Visit note: lunar-soil dig rig

The client runs test beds of packed lunar-soil simulant for research groups, and builds and mends its own field kit. They break the crust by hand today, so no two tests match. They want a hand-pushed, wheeled test frame carrying a four-joint digging arm with a powered hammering poker. They need one machine, this year.

**The work**
- The beds lie level with the hall floor. The upright point must reach 350 mm ahead of the front wheels and cover a strip 900 mm wide without moving the frame.
- At least 10 blows a second of 0.2 J, in bursts of about a minute, with 40 N of downward push on the point.
- The level, outstretched arm carries a 0.5 kg sensor at its tip.

**Getting about**
- It passes a 1,000 mm door with the wheels turned any way, and stows under a 750 mm bridge.
- Two people lift it over a step: 35 kg at most.
- The hall floor slopes up to 5°.

**Power and control**
- It runs on the client's own packs (14.4 V, 95 Wh, 167 x 108 x 22 mm), charged in place: 3 hours at 120 W.
- Commands come from a gamepad or an RS-232 port.
- Staff want to see the boards' lamps with the cover shut.

**Safety and surroundings**
- There is a stop button on the machine that takes a 300 N blow, and a second stop that works from 30 m.
- After a stop, or with flat packs, the arm stays where it is.
- The dust is fine, dry and very abrasive.

**Money and making**
- Aim for about €20,000, shop hours included.
- Our general machine shop builds it. Nobody there welds aluminium, and the lathe swings 200 mm.

# The design

**Reaching the bed from a low shoulder**

1. **Load cases.** Each link is 380 mm between pivots and the point lies 156 mm beyond the wrist, so the straight arm reaches 916 mm. The 0.5 kg sensor gives 0.5 × 9.81 × 0.916 = 4.5 N m at the shoulder. With the arm's own weight I estimate 25 N m there and 10.2 N m at the elbow. The other cases are 40 N of push, a 300 N blow on the stop button and a dead battery.

2. **The base hangs between the rails.** A 5 mm platform at 297 mm puts the shoulder axis 394 mm above the floor. With the poker upright, the point then reaches √(760² − 238²) + 64 = 786 mm from the base's axis, which is 499 mm ahead of the front tyres. The strip's far corners lie √(637² + 450²) = 780 mm out. Links of 352 mm would stop at 727 mm and leave the strip 699 mm wide there. On top of the rails' arches, which stand 508 mm high, the shoulder would be above 600 mm and the point would reach only about 675 mm from the axis.

3. **The electronics ride behind.** The box lies on the rails' tails, which slope at 20°, and its top is 667 mm up. Level on the arches it would reach 508 + 258 = 766 mm, too high for the bridge. At the back it also balances the arm: about 9.6 kg × 9.81 × 0.76 m = 72 N m about the front axle, against less than 26 N m from the arm.

**A light frame without welds**

4. **Two bent rails.** Each is one 45 mm square 6063 tube with 2 mm walls. Straight tubes would need a corner joint at each arch, and we can't weld them. The frame bolts together. Tube sleeves, 44.4 mm long, take the bolts' squeeze, so the tube isn't crushed. Folded steel hangers, brackets and braces join the platform and bought casters, rigid in front and swivelling behind.

**Four joints that stay put**

5. **Base: direct drive.** This joint only aims. A frameless 4 N m torque motor turns it with no gear teeth for grit to wear and leaves the middle free for cables. A geared drive would push sideways harder, but nobody asks for that; this one gives about 5 N at the point. A matched pair of 7006 bearings carries the turntable. On a 5° slope the arm asks 26 × sin 5° = 2.3 N m, and a 4 N m spring-applied brake holds it. A steel block meets rubber pads 2° past the ±45° range. A runaway at the motor's 8 N m peak brings 8 N m × 1.64 rad = 13 J. That presses a 106 N/mm pad in about 17 mm and lets the arm reach 59°, past the 57° where it meets the rails. The amplifier must be capped at 4 N m, which stops it at 55°, or the pads made stiffer.

6. **Shoulder: flat hollow gearhead.** The elbow's worm unit gives only 12 N m. A 24 V drive at 200:1 gives 34 N m, and its 0.25 N m motor brake holds 50 N m. Half of that reaches each arm bar through a 5 mm key: 25 N m / 7.5 mm / (7 × 2 mm) = 238 MPa. That leaves 6061 almost no margin, so the hub blocks are 7075.

7. **Elbow and wrist: worm gearboxes.** They lock themselves, so neither needs a brake. Cutting our own worm pairs would take tooling and set-up for one machine, so I buy two units with the same casing, at 60:1 and 120:1, and drive both with the same 1 N m gearmotor. If a quarter gets through the elbow's worm, 1 × 60 × 0.25 = 15 N m covers its rated 12. Slip clutches at 18 and 7 N m spare the teeth. The shoulder lowers the point while the elbow holds: 18 N m / 0.419 m = 43 N.

8. **Links: twin box bars.** Two 38 × 19 mm tubes with 2 mm walls leave room for the drives between them; a single beam would push them out to one side. At the shoulder's 40 N m peak each bar sees 20 N m / 1,860 mm³ = 11 MPa. At the elbow each upper bar holds a bronze bush 20 mm across, with a felt ring in each end against grit. A 16 mm bush would have only 2 mm of wall, too little for the rings' seats.

**A hammer that doesn't strike its own motor**

9. **Cam and spring.** A crank would send each blow back through the gearmotor. Here a two-lobed cam draws a flat hammer back 5 mm against a spring and lets go. Two lobes at 450 rpm give 15 blows a second. The spring averages 71 N over the 4 mm of flight: 0.28 J, of which I expect 0.25 J in the bit. The cam has its own shaft in two 686 bearings, which keeps the spring's 82 N off the motor. Cam, hammer and bit are hardened O1. A wiper and rubber plugs keep grit out, except at the open 10 mm hole over the cam shaft's end.

**Stopping, seeing and wiring**

10. **Stop chain.** The button and the remote receiver lie in series with the contactor and a relay. The relay cuts the current to both brakes, so that they grip, and disables the base and shoulder drivers without any software. The button's 4 mm plate bends over the edge of a shim on the rail: 300 N × 23 mm / 149 mm³ = 46 MPa.

11. **Clear box.** Laser-cut 3 mm acrylic shows the lamps and needs no tooling. Polycarbonate would stand knocks better, but its laser-cut edges char. Four packs would last only 380 × 0.9 / 120 = 2.9 hours, so there are five, strapped down in a stack of three and a stack of two, and each is charged through its own plug. One fan draws air in through a filter mat, and the air leaves through another mat. A second fan at the outlet would suck dust in at the lid.

12. **Cables.** Those for the arm rise through the spindle's 18 mm bore, and the elbow's and wrist's run on inside the far bars. They cross shoulder and elbow on the axes, so there they only bend. At the wrist they wind round the shaft.

**Making one machine**

- Rails: bent soft over a mandrel, aged, then drilled in a jig.
- Brackets and sheet pieces: laser-cut and folded where needed, with no press tools.
- Housing and turntable: turned from billet, 180 mm across, with the seats that must run true cut in one chucking.
- Cheeks, hubs, tray and poker body: milled; each cheek's spigot and bearing seat are cut in one set-up.
- Shafts: C45, turned, keyseated, and ground where they fit.
- Encoder drum: printed in nylon powder, as its screw pillars grow out of a thin wall.
- Bought: casters, motors, gearboxes, brakes, encoders, bearings and drivers.

**Assembly and service**

1. Bolt platform, hangers, rails and casters together.
2. Build the base aside and bolt it to the platform.
3. Add foot block, far cheek, shoulder drive, shaft and near cheek.
4. Fit the far upper bar, the elbow drive on its tray, then the near bar. Pick shims until the shaft turns freely, then tighten the tray.
5. Fit wrist and poker between the forearm bars.
6. Add the box, lay the harness, and test the stop with the arm sinking.

Four screws free the nose cap to change the bit, whose collar draws the catch ring out with it.

**Check against the brief**

- One machine: met; it needs a bending die and drilling jigs, but no moulds or press tools. This year: not shown; suppliers' lead times must be asked.
- Reach, 350 mm: met, 499 mm.
- Strip, 900 mm: met at the full 350 mm, where it is 2 × √(786² − 637²) = 920 mm wide. The arm covers 900 mm only from 184 to 357 mm ahead of the tyres, as the base's ±45° limits it closer in.
- 0.5 kg at the tip: estimated 25 of 34 N m at the shoulder and 10.2 of 12 at the elbow; to be tested.
- Blows: 15 a second met at rated speed; 0.25 J and minute-long bursts to be tested.
- Push, 40 N: 43 N. That is thin for a slip clutch, though the forearm's weight helps; to be tested.
- 3 hours at 120 W: with the usual tenth lost in diodes and converters, five packs give 475 × 0.9 / 120 = 3.6 hours; to be tested.
- Door: met, 874 mm with the rear wheels turned outward. Bridge: met, 667 mm.
- Mass, 35 kg: a tally of the pieces comes to nearly 32 kg; to be weighed.
- 5° slope: base met on estimated weight, 2.3 of 4 N m. The rear casters' brakes must hold 32 × 9.81 × sin 5° = 27 N; to be tested.
- Stop button: its plate takes the blow at 46 of at least 240 MPa; the bought button itself is to be tested. Remote stop: rated for 50 m; to be tested in the hall.
- Arm stays put: two brakes and two self-locking worms; to be tested.
- Packs and charging: met, five of the client's size, charged while strapped in. Commands: met, gamepad receiver and RS-232 socket. Lamps: met, clear lid.
- Dust: gearboxes are shut, the poker still needs a plug in its 10 mm hole, felt rings guard the elbow's bronze bushes, and filter mats cover both grilles of the box; to be tested. The box's temperature with its one fan is to be measured.
- Shop limits: met, no welds and 180 mm on the lathe.
- €20,000: not costed; prices and shop hours must be added up before ordering. Catalogue gearboxes and casters, shared joint motors and laser-cut sheet serve it.

Trade-offs, of which the first four stay open:
- The base stops at ±45°, though the digging arm would clear the rails to about 57°. In lower or folded poses it meets them sooner, and the control software must prevent that before release.
- The shoulder can sink to 30° below level, but with the poker folded up, as drawn, the wrist's motor meets the floor at about 13°. The control software must prevent that too.
- The small motors' 20 and 28 W are short-time figures; the poker motor's heat over a minute must be worked out.
- The lid relies on an assumed 0.8 N m of friction in each hinge: 2.4 N m in all against its 1.9, to be checked on the bought hinges.
- The wrist turns at only 6° a second.

design.py (build123d, millimetres) builds the pieces and their assembly, and ends with product, the parts list, where each made piece names the folder of its shop programs. Its other words: bodies: what moves as one, the first standing still; joins: how the copies of a body hold; joints: a tree, each at 0 in the pose drawn; stops: copies that meet at the end of a range; couples: gears, screws, belts and cables; followers: pushed along until they touch; springs: their two ends; cables: drawn only; order: each copy with the way it comes from, and how far; show: about six seconds of the product at work; digs: goes into the ground; yearly: how many are made in a year; spec: the ratings, loads, sizes and flows of such a product; drives: what moves each axis; tools: tool points with their payload; unit: two parts of one bought reducer or screw. Part 1 of 4:

FILE: design.py
"""Lunar excavation arm: four joints and a percussive poker on a wheeled test frame."""
import math
from collections import namedtuple
from contextlib import contextmanager

from build123d import *


# ------------------------------------------------------------------ sizes
# Frame
TRACK, TUBE, TUBE_WALL, TUBE_R = 660, 45, 2, 2
LEG_ANGLE, TAIL_ANGLE, BEND_R = 67, 20, 185
LEG_LENGTH, TAIL_LENGTH = 232, 784
WHEEL_D, TYRE_W, RIM_D, FRONT_AXLE_X = 150, 40, 88, 10
FORK_HEIGHT, FORK_GAP, FORK_T = 92, 50, 3
RIGID_PITCH, SWIVEL_PITCH, CASTER_PITCH_Y = 80, 66, 44
SWIVEL_X, SWIVEL_Z, TRAIL, SWIVEL_POSE = 1033, 178, 32, 27
PLATFORM_X, PLATFORM_W, PLATFORM_T, PLATFORM_Z = (110, 326), 590, 5, 297
HANGER_W, HANGER_T, HANGER_FOOT, HANGER_FOOT_HOLES = 28, 4, 122, (45, 97)
FRONT_HANGER_X, FRONT_HANGER_TOP, FRONT_HANGER_HOLES = 124, 414, (327, 368, 403)
REAR_HANGER_X, REAR_HANGER_TOP, REAR_HANGER_HOLES = 311, 491, (325, 401, 480)
SPARE_HOLE = (247, 480)
BRACKET_T, BRACKET_W, BRACKET_LEG, BRACKET_FOOT, BRACKET_HOLES = 3, 32, 80, 27, (30, 60)
CASTER_PLATE_W = 66
BRACE_T, BRACE_W, BRACE_TOP, BRACE_FOOT, BRACE_BOLT_Z, BRACE_GAP = 4, 24, 275, 72, 233, 15
BRACE_SPARE_Z, KINGPIN_D, KINGPIN_DISH = 264, 14, 38
SLEEVE_D, SLEEVE_HOLE, LEAD_HOLE = 9, 9.2, 12
SLEEVE_SHORT = 0.6  # a crush sleeve is so much shorter than the rail is wide, so that a narrow rail is still clamped; it lies flush under the washer

# Base: z = 0 is the top of the platform
BASE_X, BASE_D, HOUSING_H, TURNTABLE_TOP = 222, 180, 28, 34
WINDOW_ANGLE, WINDOW_W, WINDOW_Z = 215, 16, (14, 24)
BOSS_D, BOSS_DROP, BASE_FLOOR = 74, 50, 4
STATOR_D, STATOR_Z, ROTOR_D, ROTOR_BORE, ROTOR_Z = 140, (5, 24), 100, 88, (7, 22)
BASE_BEARING, BASE_SPACER, NUT_SPACER = (30, 55, 13), 15, 5  # 7006
BASE_NIP = 0.3  # the bearings stand so far out of their seat, so that the retainer clamps them
BASE_PCD, RETAINER_PCD, SPINDLE_PCD, BASE_BRAKE_PCD, BASE_ENCODER_PCD = 160, 65, 42, 62, 44
BASE_BRAKE_H, BASE_ENCODER_D, BASE_ENCODER_H, STEM_D, STEM_HUB_D = 18, 54, 10, 24, 32  # brake and encoder hang under the boss, on the spindle's stem
SPINDLE_TOP, SPINDLE_BORE, PILOT_D, MOTOR_LEAD_R = 26, 18, 26, 58
BASE_RANGE, STOP_MARGIN = 45, 2  # the stop block meets a pad so many degrees past the range
STOP_R, STOP_SLOT_W, STOP_W, STOP_DEPTH, STOP_PAD_T = 80, 15, 12, 9, 8
STOP_BLOCK_ARC, STOP_PAD_ARC, STOP_SCREW_ANGLE, STOP_PIN = 26, 36, 8, (6, 14)
POCKET_W, POCKET_ARC, POCKET_DEPTH = 13, 43, 16  # they lighten the housing's rim between its screws
FERRITE, FERRITE_AT = (8.2, 15, 30), (160, -33, 112)  # bore, diameter and length of the sleeve on the motor's cable

# Shoulder: origin on the shoulder axis
SHOULDER_AHEAD, SHOULDER_HEIGHT = 25, 63
GEARHEAD_X, GEARHEAD_Y, MOTOR_FRAME, MOTOR_PCD = (-40, 120), (-14, 32), 80, 94  # 80 mm motor frame
SHOULDER_MOTOR_X, SHOULDER_MOTOR_L = 80, 47
CHEEK_T, FOOT_H = 10, 22
SHOULDER_BEARING, SHOULDER_ENCODER_PCD = (15, 32, 9), 38  # 6002
GEARHEAD_REGISTER, CHEEK_SPIGOT = (38, 3), (37.97, 2.5)  # the H8 centring recess round the gearhead's output, and what enters it: diameter and depth
BRAKE_D, BRAKE_L, BRAKE_PCD, BRAKE_PILOT = 50, 22, 42, (20, 2)  # behind the gearhead
BUFFER_X, BUFFER_D, BUFFER_H = -56, 20, 15

# Arm: each link has its origin on its inner pivot and runs toward -x
LINK, BAR_H, BAR_W, BAR_WALL, BAR_END = 380, 38, 19, 2, 21
UPPER_Y, FOREARM_Y = 57.5, 82.5
SHOULDER_POSE, ELBOW_POSE, WRIST_POSE = -3, -16, -3
HUB_L, HUB_PLAY = 38, 0.4
SHOULDER_SCREWS, FOREARM_SCREWS = 23, 25
SHAFT_D, SHAFT_END_D, BUSH_D, SHAFT_PLAY = 12, 10, 20, 0.01
FELT = (12, 17, 3)  # bore, diameter and length of the felt ring in each end of an elbow bush
ELBOW_END_PLAY = 0.4  # between the bushes' flanges and the forearm bars, both sides together
TRAY_BOLTS_X = (39, 154)
BAR_SLEEVE_D = 8
BAR_SLOTS, SLOT_L, SLOT_W = (70, 160), 34, 9  # cable ways in the far bars' outer walls

# Bought worm gearbox between two side plates: y is the output axis, the worm lies along x above it
CASE_X, CASE_Z, CASE_W, SIDE_T, INPUT_BOSS = 28, (-23, 36), 24, 7, (20, 3)
WORM_Z, WORM_D, WORM_L, WORM_SHAFT, WORM_END = 23, 10, 14, 6, 44.5
ELBOW_RATIO, WRIST_RATIO = 60, 120
WHEEL_OUTSIDE, WHEEL_FACE, CLUTCH_CONE, CLUTCH_NUT_D = 38, 8, (26, 29), 23
OUTPUT_D, OUTPUT_FACE, REGISTER_D, SPIGOT, SPIGOT_PLAY = 18, 16, 40, 1, 0.2
ENCODER_HUB, ENCODER_COLLAR = (15, 13), (22, 6)  # diameter and length
ENCODER_PCD, GEARMOTOR_PCD = 29, 26  # two M3, and four M3 as on a 32 mm planetary gearhead
COUPLING_X, MOUNT_X, MOUNT_W, MOUNT_FOOT, MOUNT_T = 35, 71, 44, 28, 3
TRAY_FLOOR, TRAY_END, TRAY_SHIM = 4.5, 168, 0.5

# Wrist and poker: z runs along the bit, x along the cam shaft
TOOL_Y, TOOL_PLATE_T, TOOL_PLATE_X = -15, 6, (-36, 72)
DRUM_D, DRUM_Y, DRUM_PCD = 88, (9, 55), 77
DRUM_FLOOR = 14
CAM_HEIGHT, POKER_HALF, POKER_W, POKER_Z, POKER_SHOULDER = 60, 10, 44, (-55, 30), 33
POKER_FRONT, POKER_BACK, NOSE_END, NOSE_TOP, NOSE_PITCH = -22, 29, 69, 75, 13.6
GREASE_SLOT, GREASE_SLOT_W = (40, 52), 3.2
CAM_R, CAM_T, CAM_ROOT_R, CAM_DROP, TIP_R = (5, 11.5), 8, 1.6, 135, 0.5
HAMMER_T, HAMMER_W, HAMMER_Z, HAMMER_STEP, HAMMER_PLAY = 12, 32, (-19.5, 24), -6.5, 0.1
HAMMER_PAD, HAMMER_PAD_Y = (11, 8, 3), 9
FLUTE_Y, FLUTE_W, FLUTE_DEPTH, FLUTE_R = 9, 6, 2, 1
SPRING_D, SPRING_WIRE, SPRING_COILS, SPRING_FREE, SPRING_SEAT = 11, 1.5, 11, 39, -48.5
CAM_BEARING, CAM_SPACER = (6, 13, 5), 6  # 686
CAM_FLOAT = 0.5  # the body's bearing floats in a deeper seat, so that the cover cannot pinch the pair
BIT_D, BIT_L = 8, 72
COLLAR_D, COLLAR_Z, BIT_IDLE, CATCH_L = 11.4, (15, 19), 6, 10  # the bit's collar, its free travel, and the ring that catches it
GUIDE_D, GUIDE_L, GUIDE_Z, WIPER_L = 12, 8, 30, 3

# Avionics box: x runs down the rails from the front wall, z = 0 is the top of the rails
BOX_AT, BOX_L, BOX_W, BOX_H, PANEL_T = 209, 418, 600, 255, 3
ANGLE, ANGLE_T, FLOOR_T = 25, 3, 2
BOX_BOLTS_X, WALL_SCREWS_Y, WALL_SCREW_Z = (11, 200, 407), range(-270, 271, 135), 15
FAN, FAN_T, FAN_PITCH, NEAR_GRILLE, FAR_FAN = 80, 25, 71.5, (224, 185), (192, 169)  # an 80 mm fan, and the grille through which its air leaves
FILTER_MAT = (84, 5)  # diameter and thickness; it covers a grille and clears the heads of the fan's screws
HINGES_Y, HINGE_OFFSET = (-245, 0, 245), 3.5
SWITCHES_Y, SWITCH_Z = [y + 28 * k for y in (-169, -32) for k in range(4)] + [80], 208
BRIDGES_Y, BRIDGE_Z = (-179, -117, -55), 105
PORT_RECESS = (34, 22, 3)
FUSE_PITCH = 13
BUTTON_PLATE_T, BUTTON_PLATE_W, BUTTON_PLATE_Y = 4, 56, (-20, 60)  # from the middle bolt of the far rail
BUTTON_Y, BUTTON_DEPTH, BUTTON_PLATE_SCREWS = 38, 38, 20
PACK, PACKS_AT = (108, 167, 22), ((117, 178), (117, 4))
PACK_PAD = (100, 160, 2)  # foam between two packs, which their strap squeezes from 3 thick
PACK_PITCH = PACK[2] + PACK_PAD[2]
STRAP_T, STRAP_W, STRAP_EAR, STRAP_ARM, STRAP_LIP = 2, 30, 20, 20, 12  # the lips end so far above the floor
CONTROLLER, CONTROLLER_AT, CONTROLLER_POSTS = (120, 94), (100, -243), 60
POWER_BOARD, POWER_BOARD_AT, POWER_POSTS = (110, 150), (250, -100), 8
MAIN_FUSE_AT, FUSE_PEG = (36, -30), 2.4  # the holder of an ATO blade fuse on the power board
BOARD_T, BOARD_HOLE_IN, GLAND_AT, SIGNAL_GLAND_AT, STOP_GLAND_AT = 1.6, 5, (354, 55), (354, 18), (320, 0)
TRUNK_D, SIGNAL_D, STOP_LEAD_D = 11, 8, 6  # the motors' cable, the sensors' screened one and the stop button's

# ------------------------------------------------------------------ tools of the drawing board
X, Y, Z = Vector(1, 0, 0), Vector(0, 1, 0), Vector(0, 0, 1)
CUT, STAND = Mode.SUBTRACT, (Align.CENTER, Align.CENTER, Align.MIN)
PITCH = {2: 0.4, 3: 0.5, 4: 0.7, 5: 0.8, 6: 1, 8: 1.25}
CLEAR = {2: 2.4, 3: 3.4, 4: 4.5, 5: 5.5, 6: 6.6}
SINK = {3: 6.8, 4: 9, 5: 11.3}
LEAD_IN = 0.3

# kind: drill, ream, tap, bore or flat (a flat-bottomed counterbore); sink: the diameter of a 90 degree countersink
Holes = namedtuple("Holes", "at way d depth kind through sink", defaults=("drill", True, 0))
# A turned piece from z = start upward: (diameter, z at which it ends) outside and inside, and the chamfer of its edges
Turned = namedtuple("Turned", "start outside inside edge", defaults=((), LEAD_IN))


def polar(r, angle):
    return r * math.cos(math.radians(angle)), r * math.sin(math.radians(angle))


def ring(pcd, count, start=0):
    return [polar(pcd / 2, start + 360 * k / count) for k in range(count)]


def both(v):
    return -v, v


def grid(us, vs):
    return [(u, v) for u in us for v in vs]


def on_x(x, points):
    return [(x, u, v) for u, v in points]


def on_y(y, points):
    return [(u, y, v) for u, v in points]


def on_z(z, points):
    return [(u, v, z) for u, v in points]


def seat(at, axis, x=None):
    """The place at a point with its z along an axis."""
    return Location(Plane(origin=at, z_dir=axis, x_dir=x))


def point(frame, *at):
    return (frame * Pos(*at)).position


def toward(frame, way):
    return point(frame, *way) - frame.position


def block(x, y, z, mode=Mode.ADD):
    with Locations((min(x), min(y), min(z))):
        Box(abs(x[1] - x[0]), abs(y[1] - y[0]), abs(z[1] - z[0]), align=Align.MIN, mode=mode)


def rod(d, at, way, length, mode=Mode.ADD):
    with Locations(*[seat(p, way) for p in (at if isinstance(at, list) else [at])]):
        Cylinder(d / 2, length, align=STAND, mode=mode)


def cut(*patterns):
    """Makes each pattern of holes in the piece that is being built."""
    for h in patterns:
        rod(h.d, h.at, h.way, h.depth, CUT)
        if h.kind == "tap" and not h.through:
            rod(h.d - PITCH[h.d], h.at, h.way, h.depth + 3 * PITCH[h.d], CUT)
        if mouth := h.sink or (h.d + 2 * LEAD_IN) * (h.kind in ("ream", "bore")):
            with Locations(*[seat(p, h.way) for p in h.at]):
                Cone(mouth / 2, h.d / 2 - 0.1, (mouth - h.d) / 2 + 0.1, align=STAND, mode=CUT)


def contour(shape, inside=False):
    """The (radius, z) corners of a turned piece's outside or inside, with its edges chamfered."""
    steps, way = (shape.inside, -1) if inside else (shape.outside, 1)
    points, z = [], shape.start
    for k, (d, end) in enumerate(steps):
        drop = [way * (d - steps[j][0]) / 2 if 0 <= j < len(steps) else 1 for j in (k - 1, k + 1)]
        first, last = (min(shape.edge, 0.6 * v, 0.4 * (end - z)) if v > 0 and d else 0 for v in drop)
        points += [(d / 2 - way * first, z)] * bool(first) + [(d / 2, z + first), (d / 2, end - last)] + [(d / 2 - way * last, end)] * bool(last)
        z = end
    return points


def half_section(shape):
    """The sketch that is revolved about z: a Turned, or a list of (radius, z) corners."""
    if isinstance(shape, Turned):
        shape = (contour(shape, True) or [(0, shape.start), (0, shape.outside[-1][1])])[::-1] + contour(shape)
    with BuildSketch(Plane.XZ) as sketch:
        Polygon(*shape, align=None)
    return sketch.sketch


def turned(shape, *holes):
    with BuildPart() as part:
        revolve(half_section(shape), Axis.Z)
        cut(*holes)
    return part.part


def slab(plane, u, v, r=0):
    """A rectangle from u[0] to u[1] and v[0] to v[1] on a plane, with corners of radius r."""
    with BuildSketch(plane) as sketch:
        with Locations(((u[0] + u[1]) / 2, (v[0] + v[1]) / 2)):
            Rectangle(abs(u[1] - u[0]), abs(v[1] - v[0]))
        if r:
            fillet(sketch.vertices(), r)
    return sketch.sketch


def outline(plane, corners):
    """A polygon on a plane; a corner (u, v, r) is rounded."""
    with BuildSketch(plane) as sketch:
        Polygon(*[c[:2] for c in corners], align=None)
        for u, v, r in [c for c in corners if len(c) == 3]:
            fillet(sketch.vertices().sort_by_distance((u, v, 0))[0], r)
    return sketch.sketch


def slot(plane, a, b, width):
    with BuildSketch(plane) as sketch:
        SlotCenterPoint(((a[0] + b[0]) / 2, (a[1] + b[1]) / 2), b, width)
    return sketch.sketch


def sector(plane, radius, width, start, end, r):
    """A strip along a circle from one angle to another, with corners of radius r."""
    with BuildSketch(plane) as sketch:
        with BuildLine():
            inner = CenterArc((0, 0), radius - width / 2, start, end - start)
            outer = CenterArc((0, 0), radius + width / 2, start, end - start)
            Line(inner @ 0, outer @ 0)
            Line(inner @ 1, outer @ 1)
        make_face()
        fillet(sketch.vertices(), r)
    return sketch.sketch


def at_x(x):
    return Plane.YZ.offset(x)


def at_y(y):
    return Plane.XZ.offset(-y)


def at_z(z):
    return Plane.XY.offset(z)


def bent_angle(t, leg, foot):
    """The section of an angle bent at a radius of one thickness: the leg stands along z, the foot lies along y."""
    return outline(Plane.YZ, [(0, 0, 2 * t), (foot, 0), (foot, t), (t, t, t), (t, leg), (0, leg)])


def angle_strap(t, width, leg, foot, holes):
    with BuildPart() as part:
        extrude(bent_angle(t, leg, foot), width / 2, both=True)
        cut(*holes)
    return part.part


# DIN 6885 A keys: width, length, depth in the shaft, depth in the hub
KEY_5_LONG, KEY_5, KEY_4, KEY_3, KEY_2 = (5, 36, 3, 2.3), (5, 12, 3, 2.3), (4, 20, 2.5, 1.8), (3, 12, 1.8, 1.4), (2, 8, 1.2, 1)
SET_SEAT = (4, 8, 0.6, 0)  # a shallow seat for a set screw


def keyway(key, bore, z):
    block((0, bore / 2 + key[3]), both(key[0] / 2), z, CUT)


def keyseats(seats):
    """Keyseats on the +x side of a shaft along z: (key, diameter, z of its middle)."""
    for (w, length, deep, _), d, z in seats:
        extrude(slot(at_x(d / 2 - deep), (0, z - (length - w) / 2), (0, z + (length - w) / 2), w), deep + 0.5, dir=X, mode=CUT)


# ------------------------------------------------------------------ where the assemblies stand
RAIL_Y = TRACK / 2
LEG = Pos(FRONT_AXLE_X, 0, WHEEL_D / 2) * Rot(0, 90 - LEG_ANGLE, 0) * Pos(0, 0, FORK_HEIGHT)
TAIL = LEG * Pos(BEND_R, 0, LEG_LENGTH) * Rot(0, LEG_ANGLE + TAIL_ANGLE - 90, 0) * Pos(0, 0, BEND_R)
BOX = TAIL * Pos(BOX_AT, 0, TUBE / 2)
BASE = Pos(BASE_X, 0, PLATFORM_Z)
HOUSING = BASE * Rot(0, 0, WINDOW_ANGLE)
TURRET = BASE * Pos(0, 0, TURNTABLE_TOP)
SHOULDER = TURRET * Pos(-SHOULDER_AHEAD, 0, SHOULDER_HEIGHT)
UPPER_ARM = SHOULDER * Rot(0, SHOULDER_POSE, 0)
ELBOW = UPPER_ARM * Pos(-LINK, 0, 0)
FOREARM = ELBOW * Rot(0, ELBOW_POSE, 0)
WRIST_SHAFT = FOREARM * Pos(-LINK, 0, 0)
TOOL = WRIST_SHAFT * Rot(0, WRIST_POSE, 0)
WRIST = TOOL * seat((0, TOOL_Y, 0), -X, -Z)
POKER_X = -CASE_Z[0] + TOOL_PLATE_T + POKER_HALF
POKER = TOOL * Pos(POKER_X, TOOL_Y, CAM_HEIGHT)
CAM_AXIS = POKER * seat((0, 0, 0), X, -Y)

# ------------------------------------------------------------------ frame
HANGER_Z = PLATFORM_Z - PLATFORM_T - HANGER_T
HANGER_Y = RAIL_Y - TUBE / 2
BRACES_X = [SWIVEL_X + v for v in both(SWIVEL_PITCH / 2)]
HANGER_BOLTS = [(FRONT_HANGER_X, z) for z in FRONT_HANGER_HOLES[:2]] + [(REAR_HANGER_X, REAR_HANGER_HOLES[2])]
BRACE_BOLTS = [(x, BRACE_BOLT_Z) for x in BRACES_X]
RAIL_HOLES = [
    Holes(on_y(-TUBE / 2, HANGER_BOLTS + BRACE_BOLTS), Y, SLEEVE_HOLE, TUBE),
    Holes(on_y(-TUBE / 2, [SPARE_HOLE]), Y, CLEAR[6], TUBE),
    Holes([point(LEG, -TUBE / 2, 0, z) for z in BRACKET_HOLES], toward(LEG, X), SLEEVE_HOLE, TUBE),
    Holes([point(BOX, x, 0, 0) for x in BOX_BOLTS_X], toward(BOX, -Z), SLEEVE_HOLE, TUBE),
]


def make_rail():
    with BuildPart() as rail:
        with BuildLine() as path:
            leg = Line(LEG.position, point(LEG, 0, 0, LEG_LENGTH))
            TangentArc(leg @ 1, TAIL.position, tangent=leg % 1)
            Line(TAIL.position, point(TAIL, TAIL_LENGTH, 0, 0))
        with BuildSketch(Plane(LEG)):
            RectangleRounded(TUBE, TUBE, TUBE_R)
            Rectangle(TUBE - 2 * TUBE_WALL, TUBE - 2 * TUBE_WALL, mode=CUT)
        sweep(path=path.wire())
        cut(*RAIL_HOLES)
    return rail.part


SLEEVE = Turned(0, [(SLEEVE_D, TUBE - SLEEVE_SHORT)], [(6.2, TUBE - SLEEVE_SHORT)])
BRACE_SPACER = Turned(0, [(14, BRACE_GAP)], [(CLEAR[6], BRACE_GAP)])


def make_crush_sleeve():
    return turned(SLEEVE)


def make_brace_spacer():
    return turned(BRACE_SPACER)


BASE_SCREWS = ring(BASE_PCD, 6, 30)
PLATFORM_BOLTS = grid((FRONT_HANGER_X, REAR_HANGER_X), [s * (HANGER_Y - y) for s in (-1, 1) for y in HANGER_FOOT_HOLES])
BASE_PLUG_AT, BASE_PLUG, BASE_PLUG_EARS = (278, 130), (64, 34, 26), grid(both(38), [0])
PLATFORM_TAPS = Holes(on_z(0, [(BASE_PLUG_AT[0] + x, BASE_PLUG_AT[1]) for x, _ in BASE_PLUG_EARS]), -Z, 4, PLATFORM_T, "tap")


def make_platform():
    def under_housing(points):
        return [point(HOUSING, u, v, 0) - Z * PLATFORM_Z for u, v in points]

    with BuildPart() as plate:
        extrude(slab(Plane.XY, PLATFORM_X, both(PLATFORM_W / 2), 2), PLATFORM_T, dir=-Z)
        cut(Holes(on_z(0, PLATFORM_BOLTS) + under_housing(BASE_SCREWS), -Z, CLEAR[6], PLATFORM_T),
            Holes(under_housing([(0, 0)]), -Z, BOSS_D + 0.5, PLATFORM_T),
            Holes(under_housing([(MOTOR_LEAD_R, 0)]), -Z, LEAD_HOLE, PLATFORM_T),
            PLATFORM_TAPS)
    return plate.part


def hanger_holes(heights):
    return [Holes(on_y(0, [(0, z - HANGER_Z) for z in heights]), Y, CLEAR[6], HANGER_T),
            Holes(on_z(0, [(0, y) for y in HANGER_FOOT_HOLES]), Z, CLEAR[6], HANGER_T)]


def make_front_hanger():
    return angle_strap(HANGER_T, HANGER_W, FRONT_HANGER_TOP - HANGER_Z, HANGER_FOOT, hanger_holes(FRONT_HANGER_HOLES))


def make_rear_hanger():
    return angle_strap(HANGER_T, HANGER_W, REAR_HANGER_TOP - HANGER_Z, HANGER_FOOT, hanger_holes(REAR_HANGER_HOLES))


BRACKET_EAR = 8
LEG_BRACKET_HOLES = [Holes(on_y(0, [(0, z) for z in BRACKET_HOLES]), Y, CLEAR[6], BRACKET_T),
                     Holes(on_z(0, grid(both(CASTER_PITCH_Y / 2), [(RIGID_PITCH - TUBE) / 2])), Z, CLEAR[6], BRACKET_T)]


def make_leg_bracket():
    with BuildPart() as bracket:
        extrude(bent_angle(BRACKET_T, BRACKET_LEG, BRACKET_FOOT), BRACKET_W / 2, both=True)
        extrude(slab(Plane.XY, both(CASTER_PLATE_W / 2), (BRACKET_EAR, BRACKET_FOOT), 2), BRACKET_T, dir=Z)
        cut(*LEG_BRACKET_HOLES)
    return bracket.part


BRACE_Y = TUBE / 2 + BRACE_GAP + BRACE_T
BRACE_HOLES = [Holes([(0, 0, z - SWIVEL_Z) for z in (BRACE_BOLT_Z, BRACE_SPARE_Z)], Y, CLEAR[6], BRACE_T),
               Holes(on_z(0, [(0, BRACE_Y + y) for y in both(CASTER_PITCH_Y / 2)]), Z, CLEAR[6], BRACE_T)]


def make_caster_brace():
    return angle_strap(BRACE_T, BRACE_W, BRACE_TOP - SWIVEL_Z, BRACE_FOOT, BRACE_HOLES)


def caster_plate(pitch):
    extrude(slab(Plane.XY, both(pitch / 2 + 11), both(CASTER_PLATE_W / 2), 5), FORK_T, dir=-Z)
    cut(Holes(on_z(0, grid(both(pitch / 2), both(CASTER_PITCH_Y / 2))), -Z, CLEAR[6], FORK_T))


def fork_legs(top, half, axle):
    """Two pressed legs, each with a raised middle, from z = top down to the axle."""
    x, z = axle
    for side in (-1, 1):
        for inset, out, t in ((0, 0, FORK_T - 1), (4, FORK_T - 1, 1)):
            corners = [(-half + inset, top), (x - 13 + inset, z - 14 + inset, 9 - inset), (x + 13 - inset, z - 14 + inset, 9 - inset), (half - inset, top)]
            extrude(outline(at_y(side * (FORK_GAP / 2 + out)), corners), t, dir=Y * side)
    rod(8.2, (x, -FORK_GAP, z), Y, 2 * FORK_GAP, CUT)


def make_rigid_fork():
    with BuildPart() as fork:
        caster_plate(RIGID_PITCH)
        fork_legs(-FORK_T, 25, (0, -FORK_HEIGHT))
    return fork.part


SWIVEL_AXLE, CROWN_Z = (-TRAIL, WHEEL_D / 2 - SWIVEL_Z), -15


def make_swivel_plate():
    with BuildPart() as plate:
        caster_plate(SWIVEL_PITCH)
        revolve(half_section([(0, -21), (9, -21), (9, CROWN_Z - 3.2), (6, CROWN_Z - 3.2), (6, -9), (27, -9), (30, -FORK_T), (0, -FORK_T)]), Axis.Z)
        revolve(half_section([(KINGPIN_D / 2 - 2, 0), (KINGPIN_D / 2, -FORK_T), (KINGPIN_DISH / 2 - 5, -FORK_T), (KINGPIN_DISH / 2, 0)]), Axis.Z, mode=CUT)  # the dish round the kingpin's head
    return plate.part


def make_swivel_fork():
    with BuildPart() as fork:
        revolve(half_section([(6.1, CROWN_Z - 3), (31, CROWN_Z - 3), (31, CROWN_Z), (27, -9.2), (6.1, -9.2)]), Axis.Z)
        extrude(slab(at_z(CROWN_Z), (-34, 22), both(FORK_GAP / 2 + FORK_T)), 3, dir=-Z)
        fork_legs(CROWN_Z - 3, 22, SWIVEL_AXLE)
        extrude(outline(Plane.XZ, [(-34, -15), (-52, -15), (-72, -24), (-72, -32), (-69, -32), (-69, -26), (-51, -18), (-34, -18)]), 20, both=True)  # the brake's pedal, without its shoe and catch
        rod(12.2, (0, 0, -25), Z, 20, CUT)
    return fork.part


def make_tyre():
    with BuildPart() as tyre:
        r, w = WHEEL_D / 2, TYRE_W / 2
        revolve(outline(Plane.XZ, [(RIM_D / 2, -w, 7), (r, -w, 17), (r, w, 17), (RIM_D / 2, w, 7)]), Axis.Z)
        for z in both(5):
            revolve(slab(Plane.XZ, (r - 1.5, r + 1), (z - 0.8, z + 0.8)), Axis.Z, mode=CUT)
    return tyre.part


def make_rim():
    with BuildPart() as rim:
        r, hub = RIM_D / 2, FORK_GAP / 2 - 0.2
        side = [(4.05, hub), (8, hub), (8, 20), (14, 20), (17, 3), (r - 9, 3), (r - 4, 16), (r, 16)]
        revolve(half_section([(u, -v) for u, v in side] + side[::-1]), Axis.Z)
        extrude(hexagon(10, 0, ring(52, 4, 20)), 8, both=True)
        rod(11, on_z(-3, ring(52, 4, 65)), Z, 6, CUT)
    return rim.part


def hexagon(af, z=0, at=((0, 0),)):
    with BuildSketch(at_z(z)) as sketch:
        with Locations(*at):
            RegularPolygon(af / 2, 6, major_radius=False)
    return sketch.sketch


# ------------------------------------------------------------------ base
BEARING_TOP = BASE_FLOOR + BASE_NIP
LOWER_BEARING_Z = BEARING_TOP - 2 * BASE_BEARING[2] - BASE_SPACER
NUT_Z = LOWER_BEARING_Z - NUT_SPACER
LABYRINTH_D, NUT_H = STATOR_D - 2, 7  # the turntable's step dips into the stator's seat
BASE_HOUSING = Turned(-BOSS_DROP, [(BOSS_D, 0), (BASE_D, HOUSING_H)],
                      [(49, LOWER_BEARING_Z), (BASE_BEARING[1], BASE_FLOOR), (STATOR_D - 8, STATOR_Z[0]), (STATOR_D + 0.05, HOUSING_H)], 0.5)
RETAINER_TAPS = Holes(on_z(BASE_FLOOR, ring(RETAINER_PCD, 6)), -Z, 3, 8, "tap", False)
MOTOR_LEAD_HOLE = Holes([(MOTOR_LEAD_R, 0, BASE_FLOOR)], -Z, 10, BASE_FLOOR)
HOUSING_TAPS = Holes(on_z(0, BASE_SCREWS), Z, 6, 13, "tap", False)
BASE_BRAKE_SCREWS = ring(BASE_BRAKE_PCD, 4, 45)
BASE_BRAKE_TAPS = Holes(on_z(-BOSS_DROP, BASE_BRAKE_SCREWS), Z, 3, 8, "tap", False)
STOP_PAD_START = BASE_RANGE + STOP_MARGIN + STOP_BLOCK_ARC / 2
STOP_SLOT_END = STOP_PAD_START + STOP_PAD_ARC
POCKET_ANGLES = range(60, 360, 60)  # none under the window


def make_base_housing():
    with BuildPart() as housing:
        revolve(half_section(BASE_HOUSING), Axis.Z)
        # the stop block's slot, with a pad in each end
        extrude(sector(at_z(HOUSING_H), STOP_R, STOP_SLOT_W, *[a - WINDOW_ANGLE for a in both(STOP_SLOT_END)], 3.2), STOP_DEPTH, dir=-Z, mode=CUT)
        for angle in POCKET_ANGLES:
            extrude(sector(Plane.XY, BASE_PCD / 2, POCKET_W, *[angle + a for a in both(POCKET_ARC / 2)], 4.5), POCKET_DEPTH, dir=Z, mode=CUT)
        extrude(slab(at_x(BASE_D / 2), both(WINDOW_W / 2), WINDOW_Z, 3.2), (BASE_D - STATOR_D) / 2 + 1, dir=-X, mode=CUT)
        cut(RETAINER_TAPS, MOTOR_LEAD_HOLE, HOUSING_TAPS, BASE_BRAKE_TAPS)
    return housing.part


def make_window_plug():  # shuts the opening through which the stator is inspected; its gripping ribs are left smooth
    with BuildPart() as plug:
        extrude(slab(at_x(BASE_D / 2 + 0.5), both(WINDOW_W / 2), WINDOW_Z, 3.2), 8, dir=-X)
    return plug.part


def make_stator():
    with BuildPart() as stator:
        z0, z1 = STATOR_Z
        revolve(half_section(Turned(z0, [(STATOR_D, z1 - 3)], [(STATOR_D - 10, z1 - 3)])), Axis.Z)
        for angle in range(0, 360, 20):
            extrude(slab(Plane.XY.rotated((0, 0, angle)).offset(z0 + 0.5), (ROTOR_D / 2 + 0.6, STATOR_D / 2 - 4.5), both(7.5), 2), z1 - z0 - 0.5, dir=Z)
    return stator.part


def make_rotor():
    with BuildPart() as rotor:
        revolve(half_section(Turned(ROTOR_Z[0], [(ROTOR_D, ROTOR_Z[1])], [(ROTOR_BORE, ROTOR_Z[1])])), Axis.Z)
        with Locations((0, 0, ROTOR_Z[0])), PolarLocations(ROTOR_D / 2, 20):
            Box(5, 1.5, ROTOR_Z[1] - ROTOR_Z[0], align=STAND, mode=CUT)
    return rotor.part


SPINDLE_THREAD = (NUT_Z - NUT_H - 1, NUT_Z - 0.5)  # M30 x 1.5 for a KM6 nut; its relief lies under the nut spacer, clear of the bearing
BASE_ENCODER_Z = -BOSS_DROP - BASE_BRAKE_H
SPINDLE = Turned(BASE_ENCODER_Z - BASE_ENCODER_H, [(STEM_D - SHAFT_PLAY, SPINDLE_THREAD[0]), (30, SPINDLE_THREAD[1] + 1), (27.6, SPINDLE_THREAD[1] + 4), (BASE_BEARING[0], BEARING_TOP), (38, 16), (56, SPINDLE_TOP), (PILOT_D - 0.03, TURNTABLE_TOP - 1)],
                 [(SPINDLE_BORE, TURNTABLE_TOP - 1)], 0.8)
SPINDLE_SCREWS, SPINDLE_DOWEL = ring(SPINDLE_PCD, 4, 45), [(-SPINDLE_PCD / 2, 0)]
SPINDLE_HOLES = [Holes(on_z(SPINDLE_TOP, SPINDLE_SCREWS), -Z, 5, 10, "tap"), Holes(on_z(SPINDLE_TOP, SPINDLE_DOWEL), -Z, 4, 6.5, "ream", False)]
SPINDLE_KEYS = [(KEY_3, STEM_D, BASE_ENCODER_Z + BASE_BRAKE_H / 2)]  # a low key for the brake's hub, as the stem is hollow: 31 MPa at 4 N m
# The 7006 pair is sold with a light preload ground in; the two spacers are ground to one length together, and so keep it.
OUTER_SPACER = Turned(0, [(BASE_BEARING[1] - 0.1, BASE_SPACER)], [(48, BASE_SPACER)])
INNER_SPACER = Turned(0, [(37, BASE_SPACER)], [(BASE_BEARING[0] + 0.1, BASE_SPACER)])
NUT_RING = Turned(0, [(37, NUT_SPACER)], [(BASE_BEARING[0] + 0.1, NUT_SPACER)])
RETAINER_T, RIM_Z = 3, HOUSING_H + 1
FOOT_SCREWS = [(-34, -3), (-28, 22), (28, 22)]
BUFFER_AT = [(BUFFER_X, UPPER_Y)]  # under the far upper bar: it bears the whole arm when that is set down
TURNTABLE = Turned(ROTOR_Z[0], [(ROTOR_BORE - 0.05, ROTOR_Z[1]), (ROTOR_BORE + 6, SPINDLE_TOP), (LABYRINTH_D, RIM_Z), (BASE_D, TURNTABLE_TOP)],
                   [(ROTOR_BORE - 7, SPINDLE_TOP), (PILOT_D, TURNTABLE_TOP)], 0.5)
STOP_SCREWS = [polar(STOP_R, a) for a in both(STOP_SCREW_ANGLE)]
DOWEL_SLOT_W, DOWEL_SLOT_RUN = 4.02, 1  # the spindle's pilot centres the turntable; its dowel lies in a radial slot, and only sets the angle
DOWEL_SLOT = [(x + run, y) for x, y in SPINDLE_DOWEL for run in both(DOWEL_SLOT_RUN / 2)]
TURNTABLE_HOLES = [
    Holes(on_z(TURNTABLE_TOP, SPINDLE_SCREWS), -Z, CLEAR[5], TURNTABLE_TOP - SPINDLE_TOP, sink=SINK[5]),
    Holes(on_z(TURNTABLE_TOP, [(STOP_R, 0)]), -Z, STOP_PIN[0], TURNTABLE_TOP - RIM_Z, "ream"),
    Holes(on_z(TURNTABLE_TOP, STOP_SCREWS), -Z, CLEAR[5], TURNTABLE_TOP - RIM_Z, sink=SINK[5]),
    Holes(on_z(TURNTABLE_TOP, FOOT_SCREWS), -Z, 5, TURNTABLE_TOP - SPINDLE_TOP, "tap"),
    Holes(on_z(TURNTABLE_TOP, BUFFER_AT), -Z, 4, TURNTABLE_TOP - RIM_Z, "tap"),
]
STOP_BLOCK_HOLES = [Holes([(STOP_R, 0, RIM_Z)], -Z, STOP_PIN[0], STOP_DEPTH, "ream"), Holes(on_z(RIM_Z, STOP_SCREWS), -Z, 5, STOP_DEPTH, "tap")]


def make_spindle():
    with BuildPart() as spindle:
        revolve(half_section(SPINDLE), Axis.Z)
        keyseats(SPINDLE_KEYS)
        cut(*SPINDLE_HOLES)
    return spindle.part


def make_outer_spacer():
    return turned(OUTER_SPACER)


def make_inner_spacer():
    return turned(INNER_SPACER)


def make_nut_spacer():
    return turned(NUT_RING)


def make_retainer():
    with BuildPart() as retainer:
        rod(77, (0, 0, 0), Z, RETAINER_T)
        cut(Holes([(0, 0, 0)], Z, 49, RETAINER_T), Holes(on_z(0, ring(RETAINER_PCD, 6)), Z, CLEAR[3], RETAINER_T))
    return retainer.part


def make_turntable():
    with BuildPart() as table:
        revolve(half_section(TURNTABLE), Axis.Z)
        cut(*TURNTABLE_HOLES)
        extrude(slot(at_z(SPINDLE_TOP), *DOWEL_SLOT, DOWEL_SLOT_W), TURNTABLE_TOP - SPINDLE_TOP, dir=Z, mode=CUT)
    return table.part


def make_locknut():
    with BuildPart() as nut:
        revolve(half_section([(15, 0), (19, 0), (22.5, 2), (22.5, NUT_H), (15, NUT_H)]), Axis.Z)
        with PolarLocations(22.5, 4):
            Box(4, 5, NUT_H, align=STAND, mode=CUT)
    return nut.part


def make_encoder(d, height, hub_d, pcd):
    """The fixed part of a hollow-shaft absolute encoder."""
    return turned(Turned(0, [(d, height)], [(hub_d + 0.6, height)], 0.5), Holes(on_z(0, ring(pcd, 2)), Z, CLEAR[3], height))


BASE_ENCODER_TAPS = Holes(on_z(BASE_BRAKE_H, ring(BASE_ENCODER_PCD, 2)), -Z, 3, 6, "tap")


def make_base_brake():  # its springs grip a lined disc on the hub whenever the coil is dead; it carries the encoder on its back
    return turned(Turned(0, [(BOSS_D, BASE_BRAKE_H)], [(STEM_HUB_D + 0.6, BASE_BRAKE_H)], 0.5), Holes(on_z(0, BASE_BRAKE_SCREWS), Z, CLEAR[3], BASE_BRAKE_H), BASE_ENCODER_TAPS)


def make_base_brake_hub():  # lies between the spindle's shoulder and the encoder's ring
    z0, z1 = BASE_ENCODER_Z, SPINDLE_THREAD[0]
    with BuildPart() as hub:
        revolve(half_section(Turned(z0, [(STEM_HUB_D, z1)], [(STEM_D, z1)])), Axis.Z)
        keyway(KEY_3, STEM_D, (z0, z1))
    return hub.part


def make_ring(bore, d, length):
    return turned(Turned(0, [(d, length)], [(bore, length)]))


def make_buffer():
    return turned(Turned(-4, [(4, 0), (BUFFER_D, BUFFER_H)], edge=0.4))


# A runaway at the rated 4 N m brings 7 J. A pad of 106 N/mm takes them in 11.5 mm at 1.2 kN, and has room to bulge; the arm then stands at 55 degrees,
# and in its digging pose meets the rails at 57. The pin takes the shear (45 MPa on the turntable), the two screws the tipping (360 N).
def make_stop_block():
    with BuildPart() as stop:
        extrude(sector(at_z(RIM_Z), STOP_R, STOP_W, *both(STOP_BLOCK_ARC / 2), 1), STOP_DEPTH, dir=-Z)
        cut(*STOP_BLOCK_HOLES)
    return stop.part


def make_stop_pad():
    with BuildPart() as pad:
        extrude(sector(Plane.XY, STOP_R, STOP_W, *both(STOP_PAD_ARC / 2), 3), STOP_PAD_T, dir=Z)
    return pad.part


# ------------------------------------------------------------------ shoulder
GEARHEAD_BOLTS = ring(MOTOR_PCD, 4, 45)
CHEEK_SCREWS = [(-29, 8), (9, 8), (33, 15)]  # from the shoulder axis, and above the turntable
FOOT_X, CABLE_GAP = (-SHOULDER_AHEAD - MOTOR_FRAME / 2, MOTOR_FRAME / 2 - SHOULDER_AHEAD), (-7, 11)
FOOT_HOLES = [Holes(on_z(FOOT_H, FOOT_SCREWS), -Z, CLEAR[5], FOOT_H), Holes(on_z(FOOT_H, FOOT_SCREWS), -Z, 9.5, 8, "flat", False)]
FOOT_SIDES = [(x - SHOULDER_AHEAD, z) for x, z in CHEEK_SCREWS]
FOOT_NEAR_TAPS = [Holes(on_y(GEARHEAD_Y[0], FOOT_SIDES[:2]), Y, 5, 9, "tap", False), Holes(on_y(GEARHEAD_Y[0], FOOT_SIDES[2:]), Y, 5, CABLE_GAP[0] - GEARHEAD_Y[0], "tap")]
FOOT_FAR_TAPS = [Holes(on_y(GEARHEAD_Y[1], FOOT_SIDES), -Y, 5, 9, "tap", False)]


def make_foot_block():  # milled to the width of the gearhead in hand; the gap lets the cables out of the spindle
    (x0, x1), (y0, y1), (g0, g1) = FOOT_X, GEARHEAD_Y, CABLE_GAP
    with BuildPart() as foot:
        extrude(outline(Plane.XY, [(x0, y0), (x1, y0), (x1, g0), (-10, g0, 6.5), (-10, g1, 6.5), (38, g1), (38, y1), (x0, y1)]), FOOT_H, dir=Z)
        cut(*FOOT_HOLES, *FOOT_NEAR_TAPS, *FOOT_FAR_TAPS)
    return foot.part


# The cheeks' spigots centre both bearings on the gearhead's output. Their seats run right through, so both outer rings float (1 mm or more each way):
# the clamped output sleeve alone locates the shaft along its axis, and the bearings take only radial load, whatever the lengths of case and sleeve.
SHOULDER_ENCODER_TAPS = Holes(on_z(CHEEK_T, ring(SHOULDER_ENCODER_PCD, 2)), -Z, 3, 7, "tap", False)


def cheek_holes(near):
    """A cheek lies on z = 0 with its inner face; y points up in the near one and down in the far one."""
    up = 1 if near else -1
    return [Holes([(0, 0, -CHEEK_SPIGOT[1])], Z, SHOULDER_BEARING[1], CHEEK_SPIGOT[1] + CHEEK_T, "bore"),
            Holes(on_z(0, [(x, up * (z - SHOULDER_HEIGHT)) for x, z in CHEEK_SCREWS]), Z, CLEAR[5], CHEEK_T),
            Holes(on_z(0, GEARHEAD_BOLTS), Z, CLEAR[6] if near else 6, CHEEK_T, "drill" if near else "tap")]


def cheek(near):
    up = 1 if near else -1
    with BuildPart() as plate:
        extrude(slab(Plane.XY, both(MOTOR_FRAME / 2 - 0.2), (-up * SHOULDER_HEIGHT, up * MOTOR_FRAME / 2), 1), CHEEK_T, dir=Z)
        rod(CHEEK_SPIGOT[0], (0, 0, 0), -Z, CHEEK_SPIGOT[1])
        chamfer(plate.faces().sort_by(Axis.Z)[0].edges(), LEAD_IN)
        cut(*cheek_holes(near), *[SHOULDER_ENCODER_TAPS] * near)
    return plate.part


def make_near_cheek():
    return cheek(True)


def make_far_cheek():
    return cheek(False)


MOTOR_SCREWS = [(SHOULDER_MOTOR_X + x, z) for x, z in GEARHEAD_BOLTS]
BRAKE_SCREWS = ring(BRAKE_PCD, 3, 90)
GUARD_Y, GUARD_T, GUARD_W, GUARD_TOP, GUARD_DROP, GUARD_SCREW = 14, 2, 36, 38, 28, 19
GEARHEAD_TAPS = [Holes(on_y(GEARHEAD_Y[0], MOTOR_SCREWS), Y, 5, 12, "tap"),
                 Holes(on_x(GEARHEAD_X[1], [(GUARD_Y + y, MOTOR_FRAME / 2 + GUARD_T - GUARD_SCREW) for y in both(9)]), -X, 4, 8, "tap"),
                 Holes(on_y(GEARHEAD_Y[1], [(SHOULDER_MOTOR_X + x, z) for x, z in BRAKE_SCREWS]), -Y, 3, 10, "tap")]


def make_gearhead():
    y0, y1 = GEARHEAD_Y
    with BuildPart() as case:
        extrude(slab(at_y(y0), GEARHEAD_X, both(MOTOR_FRAME / 2), 3), y1 - y0, dir=Y)
        cut(Holes([(0, y0, 0)], Y, 25.2, y1 - y0), Holes(on_y(y0, GEARHEAD_BOLTS), Y, CLEAR[6], y1 - y0), *GEARHEAD_TAPS)
        cut(*[Holes([(0, y, 0)], way, *GEARHEAD_REGISTER, "bore", False) for y, way in ((y0, Y), (y1, -Y))])
        rod(30, (SHOULDER_MOTOR_X, y0, 0), Y, 3, CUT)
        rod(BRAKE_PILOT[0], (SHOULDER_MOTOR_X, y1, 0), Y, BRAKE_PILOT[1])
    return case.part


def make_brake():  # part of the bought drive: it grips the motor's shaft, which runs on through the gearhead, and is shut against dust
    inside = [(BRAKE_PILOT[0] + 0.05, BRAKE_PILOT[1] + 0.2), (0, BRAKE_L)]
    return turned(Turned(0, [(BRAKE_D, BRAKE_L)], inside, 0.4), Holes(on_z(0, [(x, -z) for x, z in BRAKE_SCREWS]), Z, CLEAR[3], BRAKE_L))


def make_gearhead_output():
    y0, y1 = GEARHEAD_Y
    with BuildPart() as sleeve:
        revolve(half_section(Turned(y0, [(19, y0 + 1), (25, y1 - 1), (19, y1)], [(SHOULDER_BEARING[0], y1)], 0)), Axis.Z)
        keyway(KEY_5, SHOULDER_BEARING[0], GEARHEAD_Y)
    return sleeve.part


def make_shoulder_motor():
    half, corner = MOTOR_FRAME / 2, 19
    with BuildPart() as motor:
        extrude(slab(Plane.XY, both(half), both(half), 4), 20, dir=Z)
        with BuildSketch(at_z(20)) as can:
            Rectangle(MOTOR_FRAME, MOTOR_FRAME)
            chamfer(can.vertices(), corner + 3)
            fillet(can.vertices(), 8)
        extrude(amount=SHOULDER_MOTOR_L - 20)
        fillet(motor.faces().sort_by(Axis.Z)[-1].edges(), 2)
        rod(64, (0, 0, SHOULDER_MOTOR_L), -Z, 0.5, CUT)
        rod(30, (0, 0, 0), -Z, 3)
        cut(Holes(on_z(0, GEARHEAD_BOLTS), Z, CLEAR[5], 20))
    return motor.part


GUARD_HOLES = [Holes(on_y(0, grid(both(9), [GUARD_SCREW])), Y, CLEAR[4], GUARD_T)]


def make_lead_guard():
    return angle_strap(GUARD_T, GUARD_W, GUARD_DROP, GUARD_TOP, GUARD_HOLES)


HUB_T, HUB_H = BAR_W - 2 * BAR_WALL - HUB_PLAY, BAR_H - 2 * BAR_WALL - HUB_PLAY
UPPER_HUB_Y, FOREARM_HUB_Y = (y + BAR_W / 2 - BAR_WALL - HUB_T for y in (UPPER_Y, FOREARM_Y))
SHOULDER_SHAFT_END, LINK_SHAFT_END = UPPER_HUB_Y + HUB_T - 0.3, FOREARM_HUB_Y + HUB_T - 0.3
SHOULDER_SHAFT = Turned(-SHOULDER_SHAFT_END, [(SHOULDER_BEARING[0] - SHAFT_PLAY, SHOULDER_SHAFT_END)], edge=0.5)

SHOULDER_KEYS = [(KEY_5_LONG, SHOULDER_BEARING[0], sum(GEARHEAD_Y) / 2)] + [(KEY_5, SHOULDER_BEARING[0], y) for y in both(UPPER_HUB_Y + 6.5)]
SHOULDER_SPACER_L = UPPER_HUB_Y - GEARHEAD_Y[1] - SHOULDER_BEARING[2]
SHOULDER_SPACER = Turned(0, [(20, SHOULDER_SPACER_L)], [(SHOULDER_BEARING[0] + 0.1, SHOULDER_SPACER_L)])
SHOULDER_ENCODER_HUB = UPPER_HUB_Y - SHOULDER_SPACER_L + GEARHEAD_Y[0] - SHOULDER_BEARING[2]


def end_taps(end, size):
    return [Holes([(0, 0, side * end)], -Z * side, size, 3 * size, "tap", False, size + 1) for side in (-1, 1)]


def keyed_shaft(shape, seats, screw):
    with BuildPart() as shaft:
        revolve(half_section(shape), Axis.Z)
        keyseats(seats)
        cut(*end_taps(-shape.start, screw))
    return shaft.part


def make_shoulder_shaft():
    return keyed_shaft(SHOULDER_SHAFT, SHOULDER_KEYS, 6)


def make_shoulder_spacer():
    return turned(SHOULDER_SPACER)


# ------------------------------------------------------------------ links
SHOULDER_PATTERN, FOREARM_PATTERN = grid(both(SHOULDER_SCREWS / 2), both(SHOULDER_SCREWS / 2)), ring(FOREARM_SCREWS, 4)


def hub_holes(bore, pattern):
    return [Holes([(0, 0, 0)], Z, bore, HUB_T, "ream"), Holes(on_z(0, pattern), Z, 4, HUB_T, "tap")]


def hub_block(bore, key, pattern):
    with BuildPart() as hub:
        extrude(slab(Plane.XY, both(HUB_H / 2), both(HUB_L / 2), 2), HUB_T, dir=Z)
        cut(*hub_holes(bore, pattern))
        keyway(key, bore, (0, HUB_T))
    return hub.part


def make_shoulder_hub():
    return hub_block(SHOULDER_BEARING[0], KEY_5, SHOULDER_PATTERN)


def make_forearm_hub():
    return hub_block(SHAFT_END_D, KEY_3, FOREARM_PATTERN)


def pivot_holes(side, x, pattern, screw, clear):
    """A hub's screws in the bar's outer wall, and the shaft's way through its inner wall."""
    y = side * BAR_W / 2
    return [Holes(on_y(y, [(x + u, v) for u, v in pattern]), -Y * side, CLEAR[4], BAR_WALL), Holes([(x, y, 0)], -Y * side, CLEAR[screw], BAR_WALL),
            Holes([(x, -y, 0)], Y * side, clear, BAR_WALL)]


def upper_bar_holes(side):
    bolts = on_z(-BAR_H / 2, [(x - LINK, 0) for x in TRAY_BOLTS_X])
    return [*pivot_holes(side, 0, SHOULDER_PATTERN, 6, 22), Holes([(-LINK, side * BAR_W / 2, 0)], -Y * side, BUSH_D, BAR_W, "ream"),
            Holes(bolts, Z, CLEAR[4], BAR_H), Holes(bolts, Z, BAR_SLEEVE_D + 0.2, BAR_WALL)]


def forearm_bar_holes(side):
    return [h for x in (0, -LINK) for h in pivot_holes(side, x, FOREARM_PATTERN, 4, 17)]


UPPER_SLOTS, FOREARM_SLOTS = (-BAR_SLOTS[0], -BAR_SLOTS[1]), (-BAR_SLOTS[0], BAR_SLOTS[0] - LINK)


def bar(holes, slots=()):
    with BuildPart() as tube:
        with BuildSketch(at_x(BAR_END)):
            Rectangle(BAR_W, BAR_H)
            Rectangle(BAR_W - 2 * BAR_WALL, BAR_H - 2 * BAR_WALL, mode=CUT)
        extrude(amount=-LINK - 2 * BAR_END)
        cut(*holes)
        for x in slots:
            extrude(slot(at_y(BAR_W / 2), (x - (SLOT_L - SLOT_W) / 2, 0), (x + (SLOT_L - SLOT_W) / 2, 0), SLOT_W), BAR_WALL, dir=-Y, mode=CUT)
    return tube.part


def make_grommet():
    ends = [(x, 0) for x in both((SLOT_L - SLOT_W) / 2)]
    with BuildPart() as grommet:
        for z, t, wider in ((-1, 1, 3), (0, BAR_WALL, 0), (BAR_WALL, 0.8, 1.2)):
            extrude(slot(at_z(z), *ends, SLOT_W + wider), t, dir=Z)
        extrude(slot(at_z(-1), *ends, SLOT_W - 2), BAR_WALL + 2, dir=Z, mode=CUT)
    return grommet.part


BAR_SLEEVE = Turned(0, [(BAR_SLEEVE_D, BAR_H - BAR_WALL - 0.1)], [(5, BAR_H - BAR_WALL - 0.1)])  # takes a tray bolt's squeeze off the hollow bar


def make_bar_sleeve():
    return turned(BAR_SLEEVE)


def make_near_upper_bar():
    return bar(upper_bar_holes(-1))


def make_far_upper_bar():
    return bar(upper_bar_holes(1), UPPER_SLOTS)


def make_near_forearm_bar():
    return bar(forearm_bar_holes(-1))


def make_far_forearm_bar():
    return bar(forearm_bar_holes(1), FOREARM_SLOTS)


BUSH_FLANGE_T = FOREARM_Y - UPPER_Y - BAR_W - ELBOW_END_PLAY / 2
ELBOW_BUSH = Turned(-BAR_W, [(BUSH_D + 0.04, 0), (24, BUSH_FLANGE_T)],
                    [(FELT[1], FELT[2] - BAR_W), (SHAFT_D + 0.05, BUSH_FLANGE_T - FELT[2]), (FELT[1], BUSH_FLANGE_T)])
LINK_SHAFT = Turned(-LINK_SHAFT_END, [(SHAFT_END_D - SHAFT_PLAY, -FOREARM_HUB_Y), (SHAFT_D - SHAFT_PLAY, FOREARM_HUB_Y), (SHAFT_END_D - SHAFT_PLAY, LINK_SHAFT_END)])
END_KEYS = [(KEY_3, SHAFT_END_D, y) for y in both(FOREARM_HUB_Y + 7.5)]
ENCODER_HUB_L, WRIST_HUB_Y = ENCODER_HUB[1] + ENCODER_COLLAR[1], DRUM_FLOOR - 3
COLLAR_TAP = Holes([(ENCODER_COLLAR[0] / 2, 0, ENCODER_HUB[1] + ENCODER_COLLAR[1] / 2)], -X, 3, (ENCODER_COLLAR[0] - SHAFT_D) / 2 + 0.5, "tap")
ELBOW_KEYS = [(KEY_4, SHAFT_D, 0), (SET_SEAT, SHAFT_D, OUTPUT_FACE + COLLAR_TAP.at[0][2]), *END_KEYS]
WRIST_KEYS = [(KEY_4, SHAFT_D, TOOL_Y), (SET_SEAT, SHAFT_D, WRIST_HUB_Y + COLLAR_TAP.at[0][2]), *END_KEYS]
WRIST_SPACERS = {"near": (-FOREARM_HUB_Y, TOOL_Y - OUTPUT_FACE), "middle": (TOOL_Y + OUTPUT_FACE, WRIST_HUB_Y), "far": (WRIST_HUB_Y + ENCODER_HUB_L, FOREARM_HUB_Y)}


def wrist_spacer(which):
    y0, y1 = WRIST_SPACERS[which]
    return Turned(0, [(15, y1 - y0)], [(SHAFT_D + 0.1, y1 - y0)], 0.2)


def make_link_encoder_hub():  # a set screw in its collar bears on the shaft's seat
    return turned(Turned(0, [ENCODER_HUB, (ENCODER_COLLAR[0], ENCODER_HUB_L)], [(SHAFT_D + 0.02, ENCODER_HUB_L)]), COLLAR_TAP)


def make_elbow_bush():
    return turned(ELBOW_BUSH)


def make_elbow_shaft():
    return keyed_shaft(LINK_SHAFT, ELBOW_KEYS, 4)


def make_wrist_shaft():
    return keyed_shaft(LINK_SHAFT, WRIST_KEYS, 4)


def make_near_spacer():
    return turned(wrist_spacer("near"))


def make_middle_spacer():
    return turned(wrist_spacer("middle"))


def make_far_spacer():
    return turned(wrist_spacer("far"))


# ------------------------------------------------------------------ worm gearboxes
# Both are catalogue units, greased and sealed, with their backlash set: a ground worm on angular-contact bearings, a throated bronze wheel,
# and a hollow output that grips the wheel between two sprung cones, as a slip clutch. Teeth and bearings are left out
SIDE_SCREWS = grid(both(23.5), [5]) + grid(both(13), [-19.5])
CASE_FEET, MOUNT_SCREWS = grid(both(22), both(6)), grid([51], both(15))
CASE_TAPS = [*[Holes(on_y(s * CASE_W / 2, SIDE_SCREWS), -Y * s, 3, 7, "tap") for s in (1, -1)], Holes(on_z(CASE_Z[0], CASE_FEET), Z, 4, 9, "tap")]
WORM_START, WORM_FLAT = 2 - CASE_X, (COUPLING_X, 2.5)  # the flat starts there and lies that far from the axis


def make_gear_case():
    with BuildPart() as case:
        block(both(CASE_X), both(CASE_W / 2), CASE_Z)
        rod(INPUT_BOSS[0], (CASE_X, 0, WORM_Z), X, INPUT_BOSS[1])
        rod(INPUT_BOSS[0] - 2, (-CASE_X, 0, WORM_Z), X, 0.5, CUT)  # the plug over the worm's far bearing
        for s in (-1, 1):
            rod(REGISTER_D, (0, s * CASE_W / 2, 0), -Y * s, SPIGOT, CUT)
        rod(OUTPUT_D + 0.06, (0, -CASE_W / 2, 0), Y, CASE_W, CUT)
        rod(WHEEL_OUTSIDE + 1, (0, -WHEEL_FACE / 2 - 1.5, 0), Y, WHEEL_FACE + 3, CUT)
        rod(WORM_SHAFT + 0.06, (WORM_START - 0.1, 0, WORM_Z), X, WORM_END - WORM_START, CUT)
        rod(WORM_D + 2, (-WORM_L / 2 - 0.1, 0, WORM_Z), X, WORM_L + 0.2, CUT)
        cut(*CASE_TAPS)
    return case.part


def make_worm():
    with BuildPart() as worm:
        revolve(half_section(Turned(WORM_START, [(WORM_SHAFT, -WORM_L / 2), (WORM_D, WORM_L / 2), (WORM_SHAFT, WORM_END)])), Axis.Z)
        block((WORM_FLAT[1], WORM_D), both(WORM_D), (WORM_FLAT[0], WORM_END), CUT)
    return worm.part


CONES = [(CLUTCH_CONE[1] / 2, -WHEEL_FACE / 2), (CLUTCH_CONE[0] / 2, 0), (CLUTCH_CONE[1] / 2, WHEEL_FACE / 2)]


def make_worm_wheel():
    with BuildPart() as wheel:
        revolve(half_section(CONES + [(WHEEL_OUTSIDE / 2, z) for z in both(WHEEL_FACE / 2)[::-1]]), Axis.Z)
        Torus(WORM_Z, WORM_D / 2 + 0.1, mode=CUT)
    return wheel.part


def make_hollow_output():  # its cones, their disc springs and the nut that sets them are drawn as one
    r, cone, nut, face = OUTPUT_D / 2, WHEEL_FACE / 2 + 1, CLUTCH_NUT_D / 2, SPIGOT - CASE_W / 2 - 0.2
    springs = [(nut, -OUTPUT_FACE), (nut, face - 2.4), (r + 0.5, face - 2.2), (nut, face - 1.4), (nut, face - 0.8), (r, face)]
    section = [(SHAFT_D / 2, OUTPUT_FACE), (SHAFT_D / 2, -OUTPUT_FACE), *springs, (r, -cone), (CONES[0][0], -cone), *CONES, (CONES[0][0], cone), (r, cone), (r, OUTPUT_FACE)]
    with BuildPart() as output:
        revolve(half_section(section), Axis.Z)
        keyway(KEY_4, SHAFT_D, both(OUTPUT_FACE))
    return output.part


# A side plate keeps grit from the output's seal and the clutch's nut, and carries the encoder or the drum
SIDE_PLATE_HOLES = [Holes([(0, -SPIGOT, 0)], Y, 15.6, SIDE_T + SPIGOT), Holes([(0, -SPIGOT, 0)], Y, CLUTCH_NUT_D + 1, OUTPUT_FACE + 1 + SPIGOT - CASE_W / 2, "flat", False),
                    Holes(on_y(0, SIDE_SCREWS), Y, CLEAR[3], SIDE_T)]
SIDE_PLATE_TAPS = Holes(on_y(SIDE_T, ring(ENCODER_PCD, 4)), -Y, 3, 5, "tap", False)
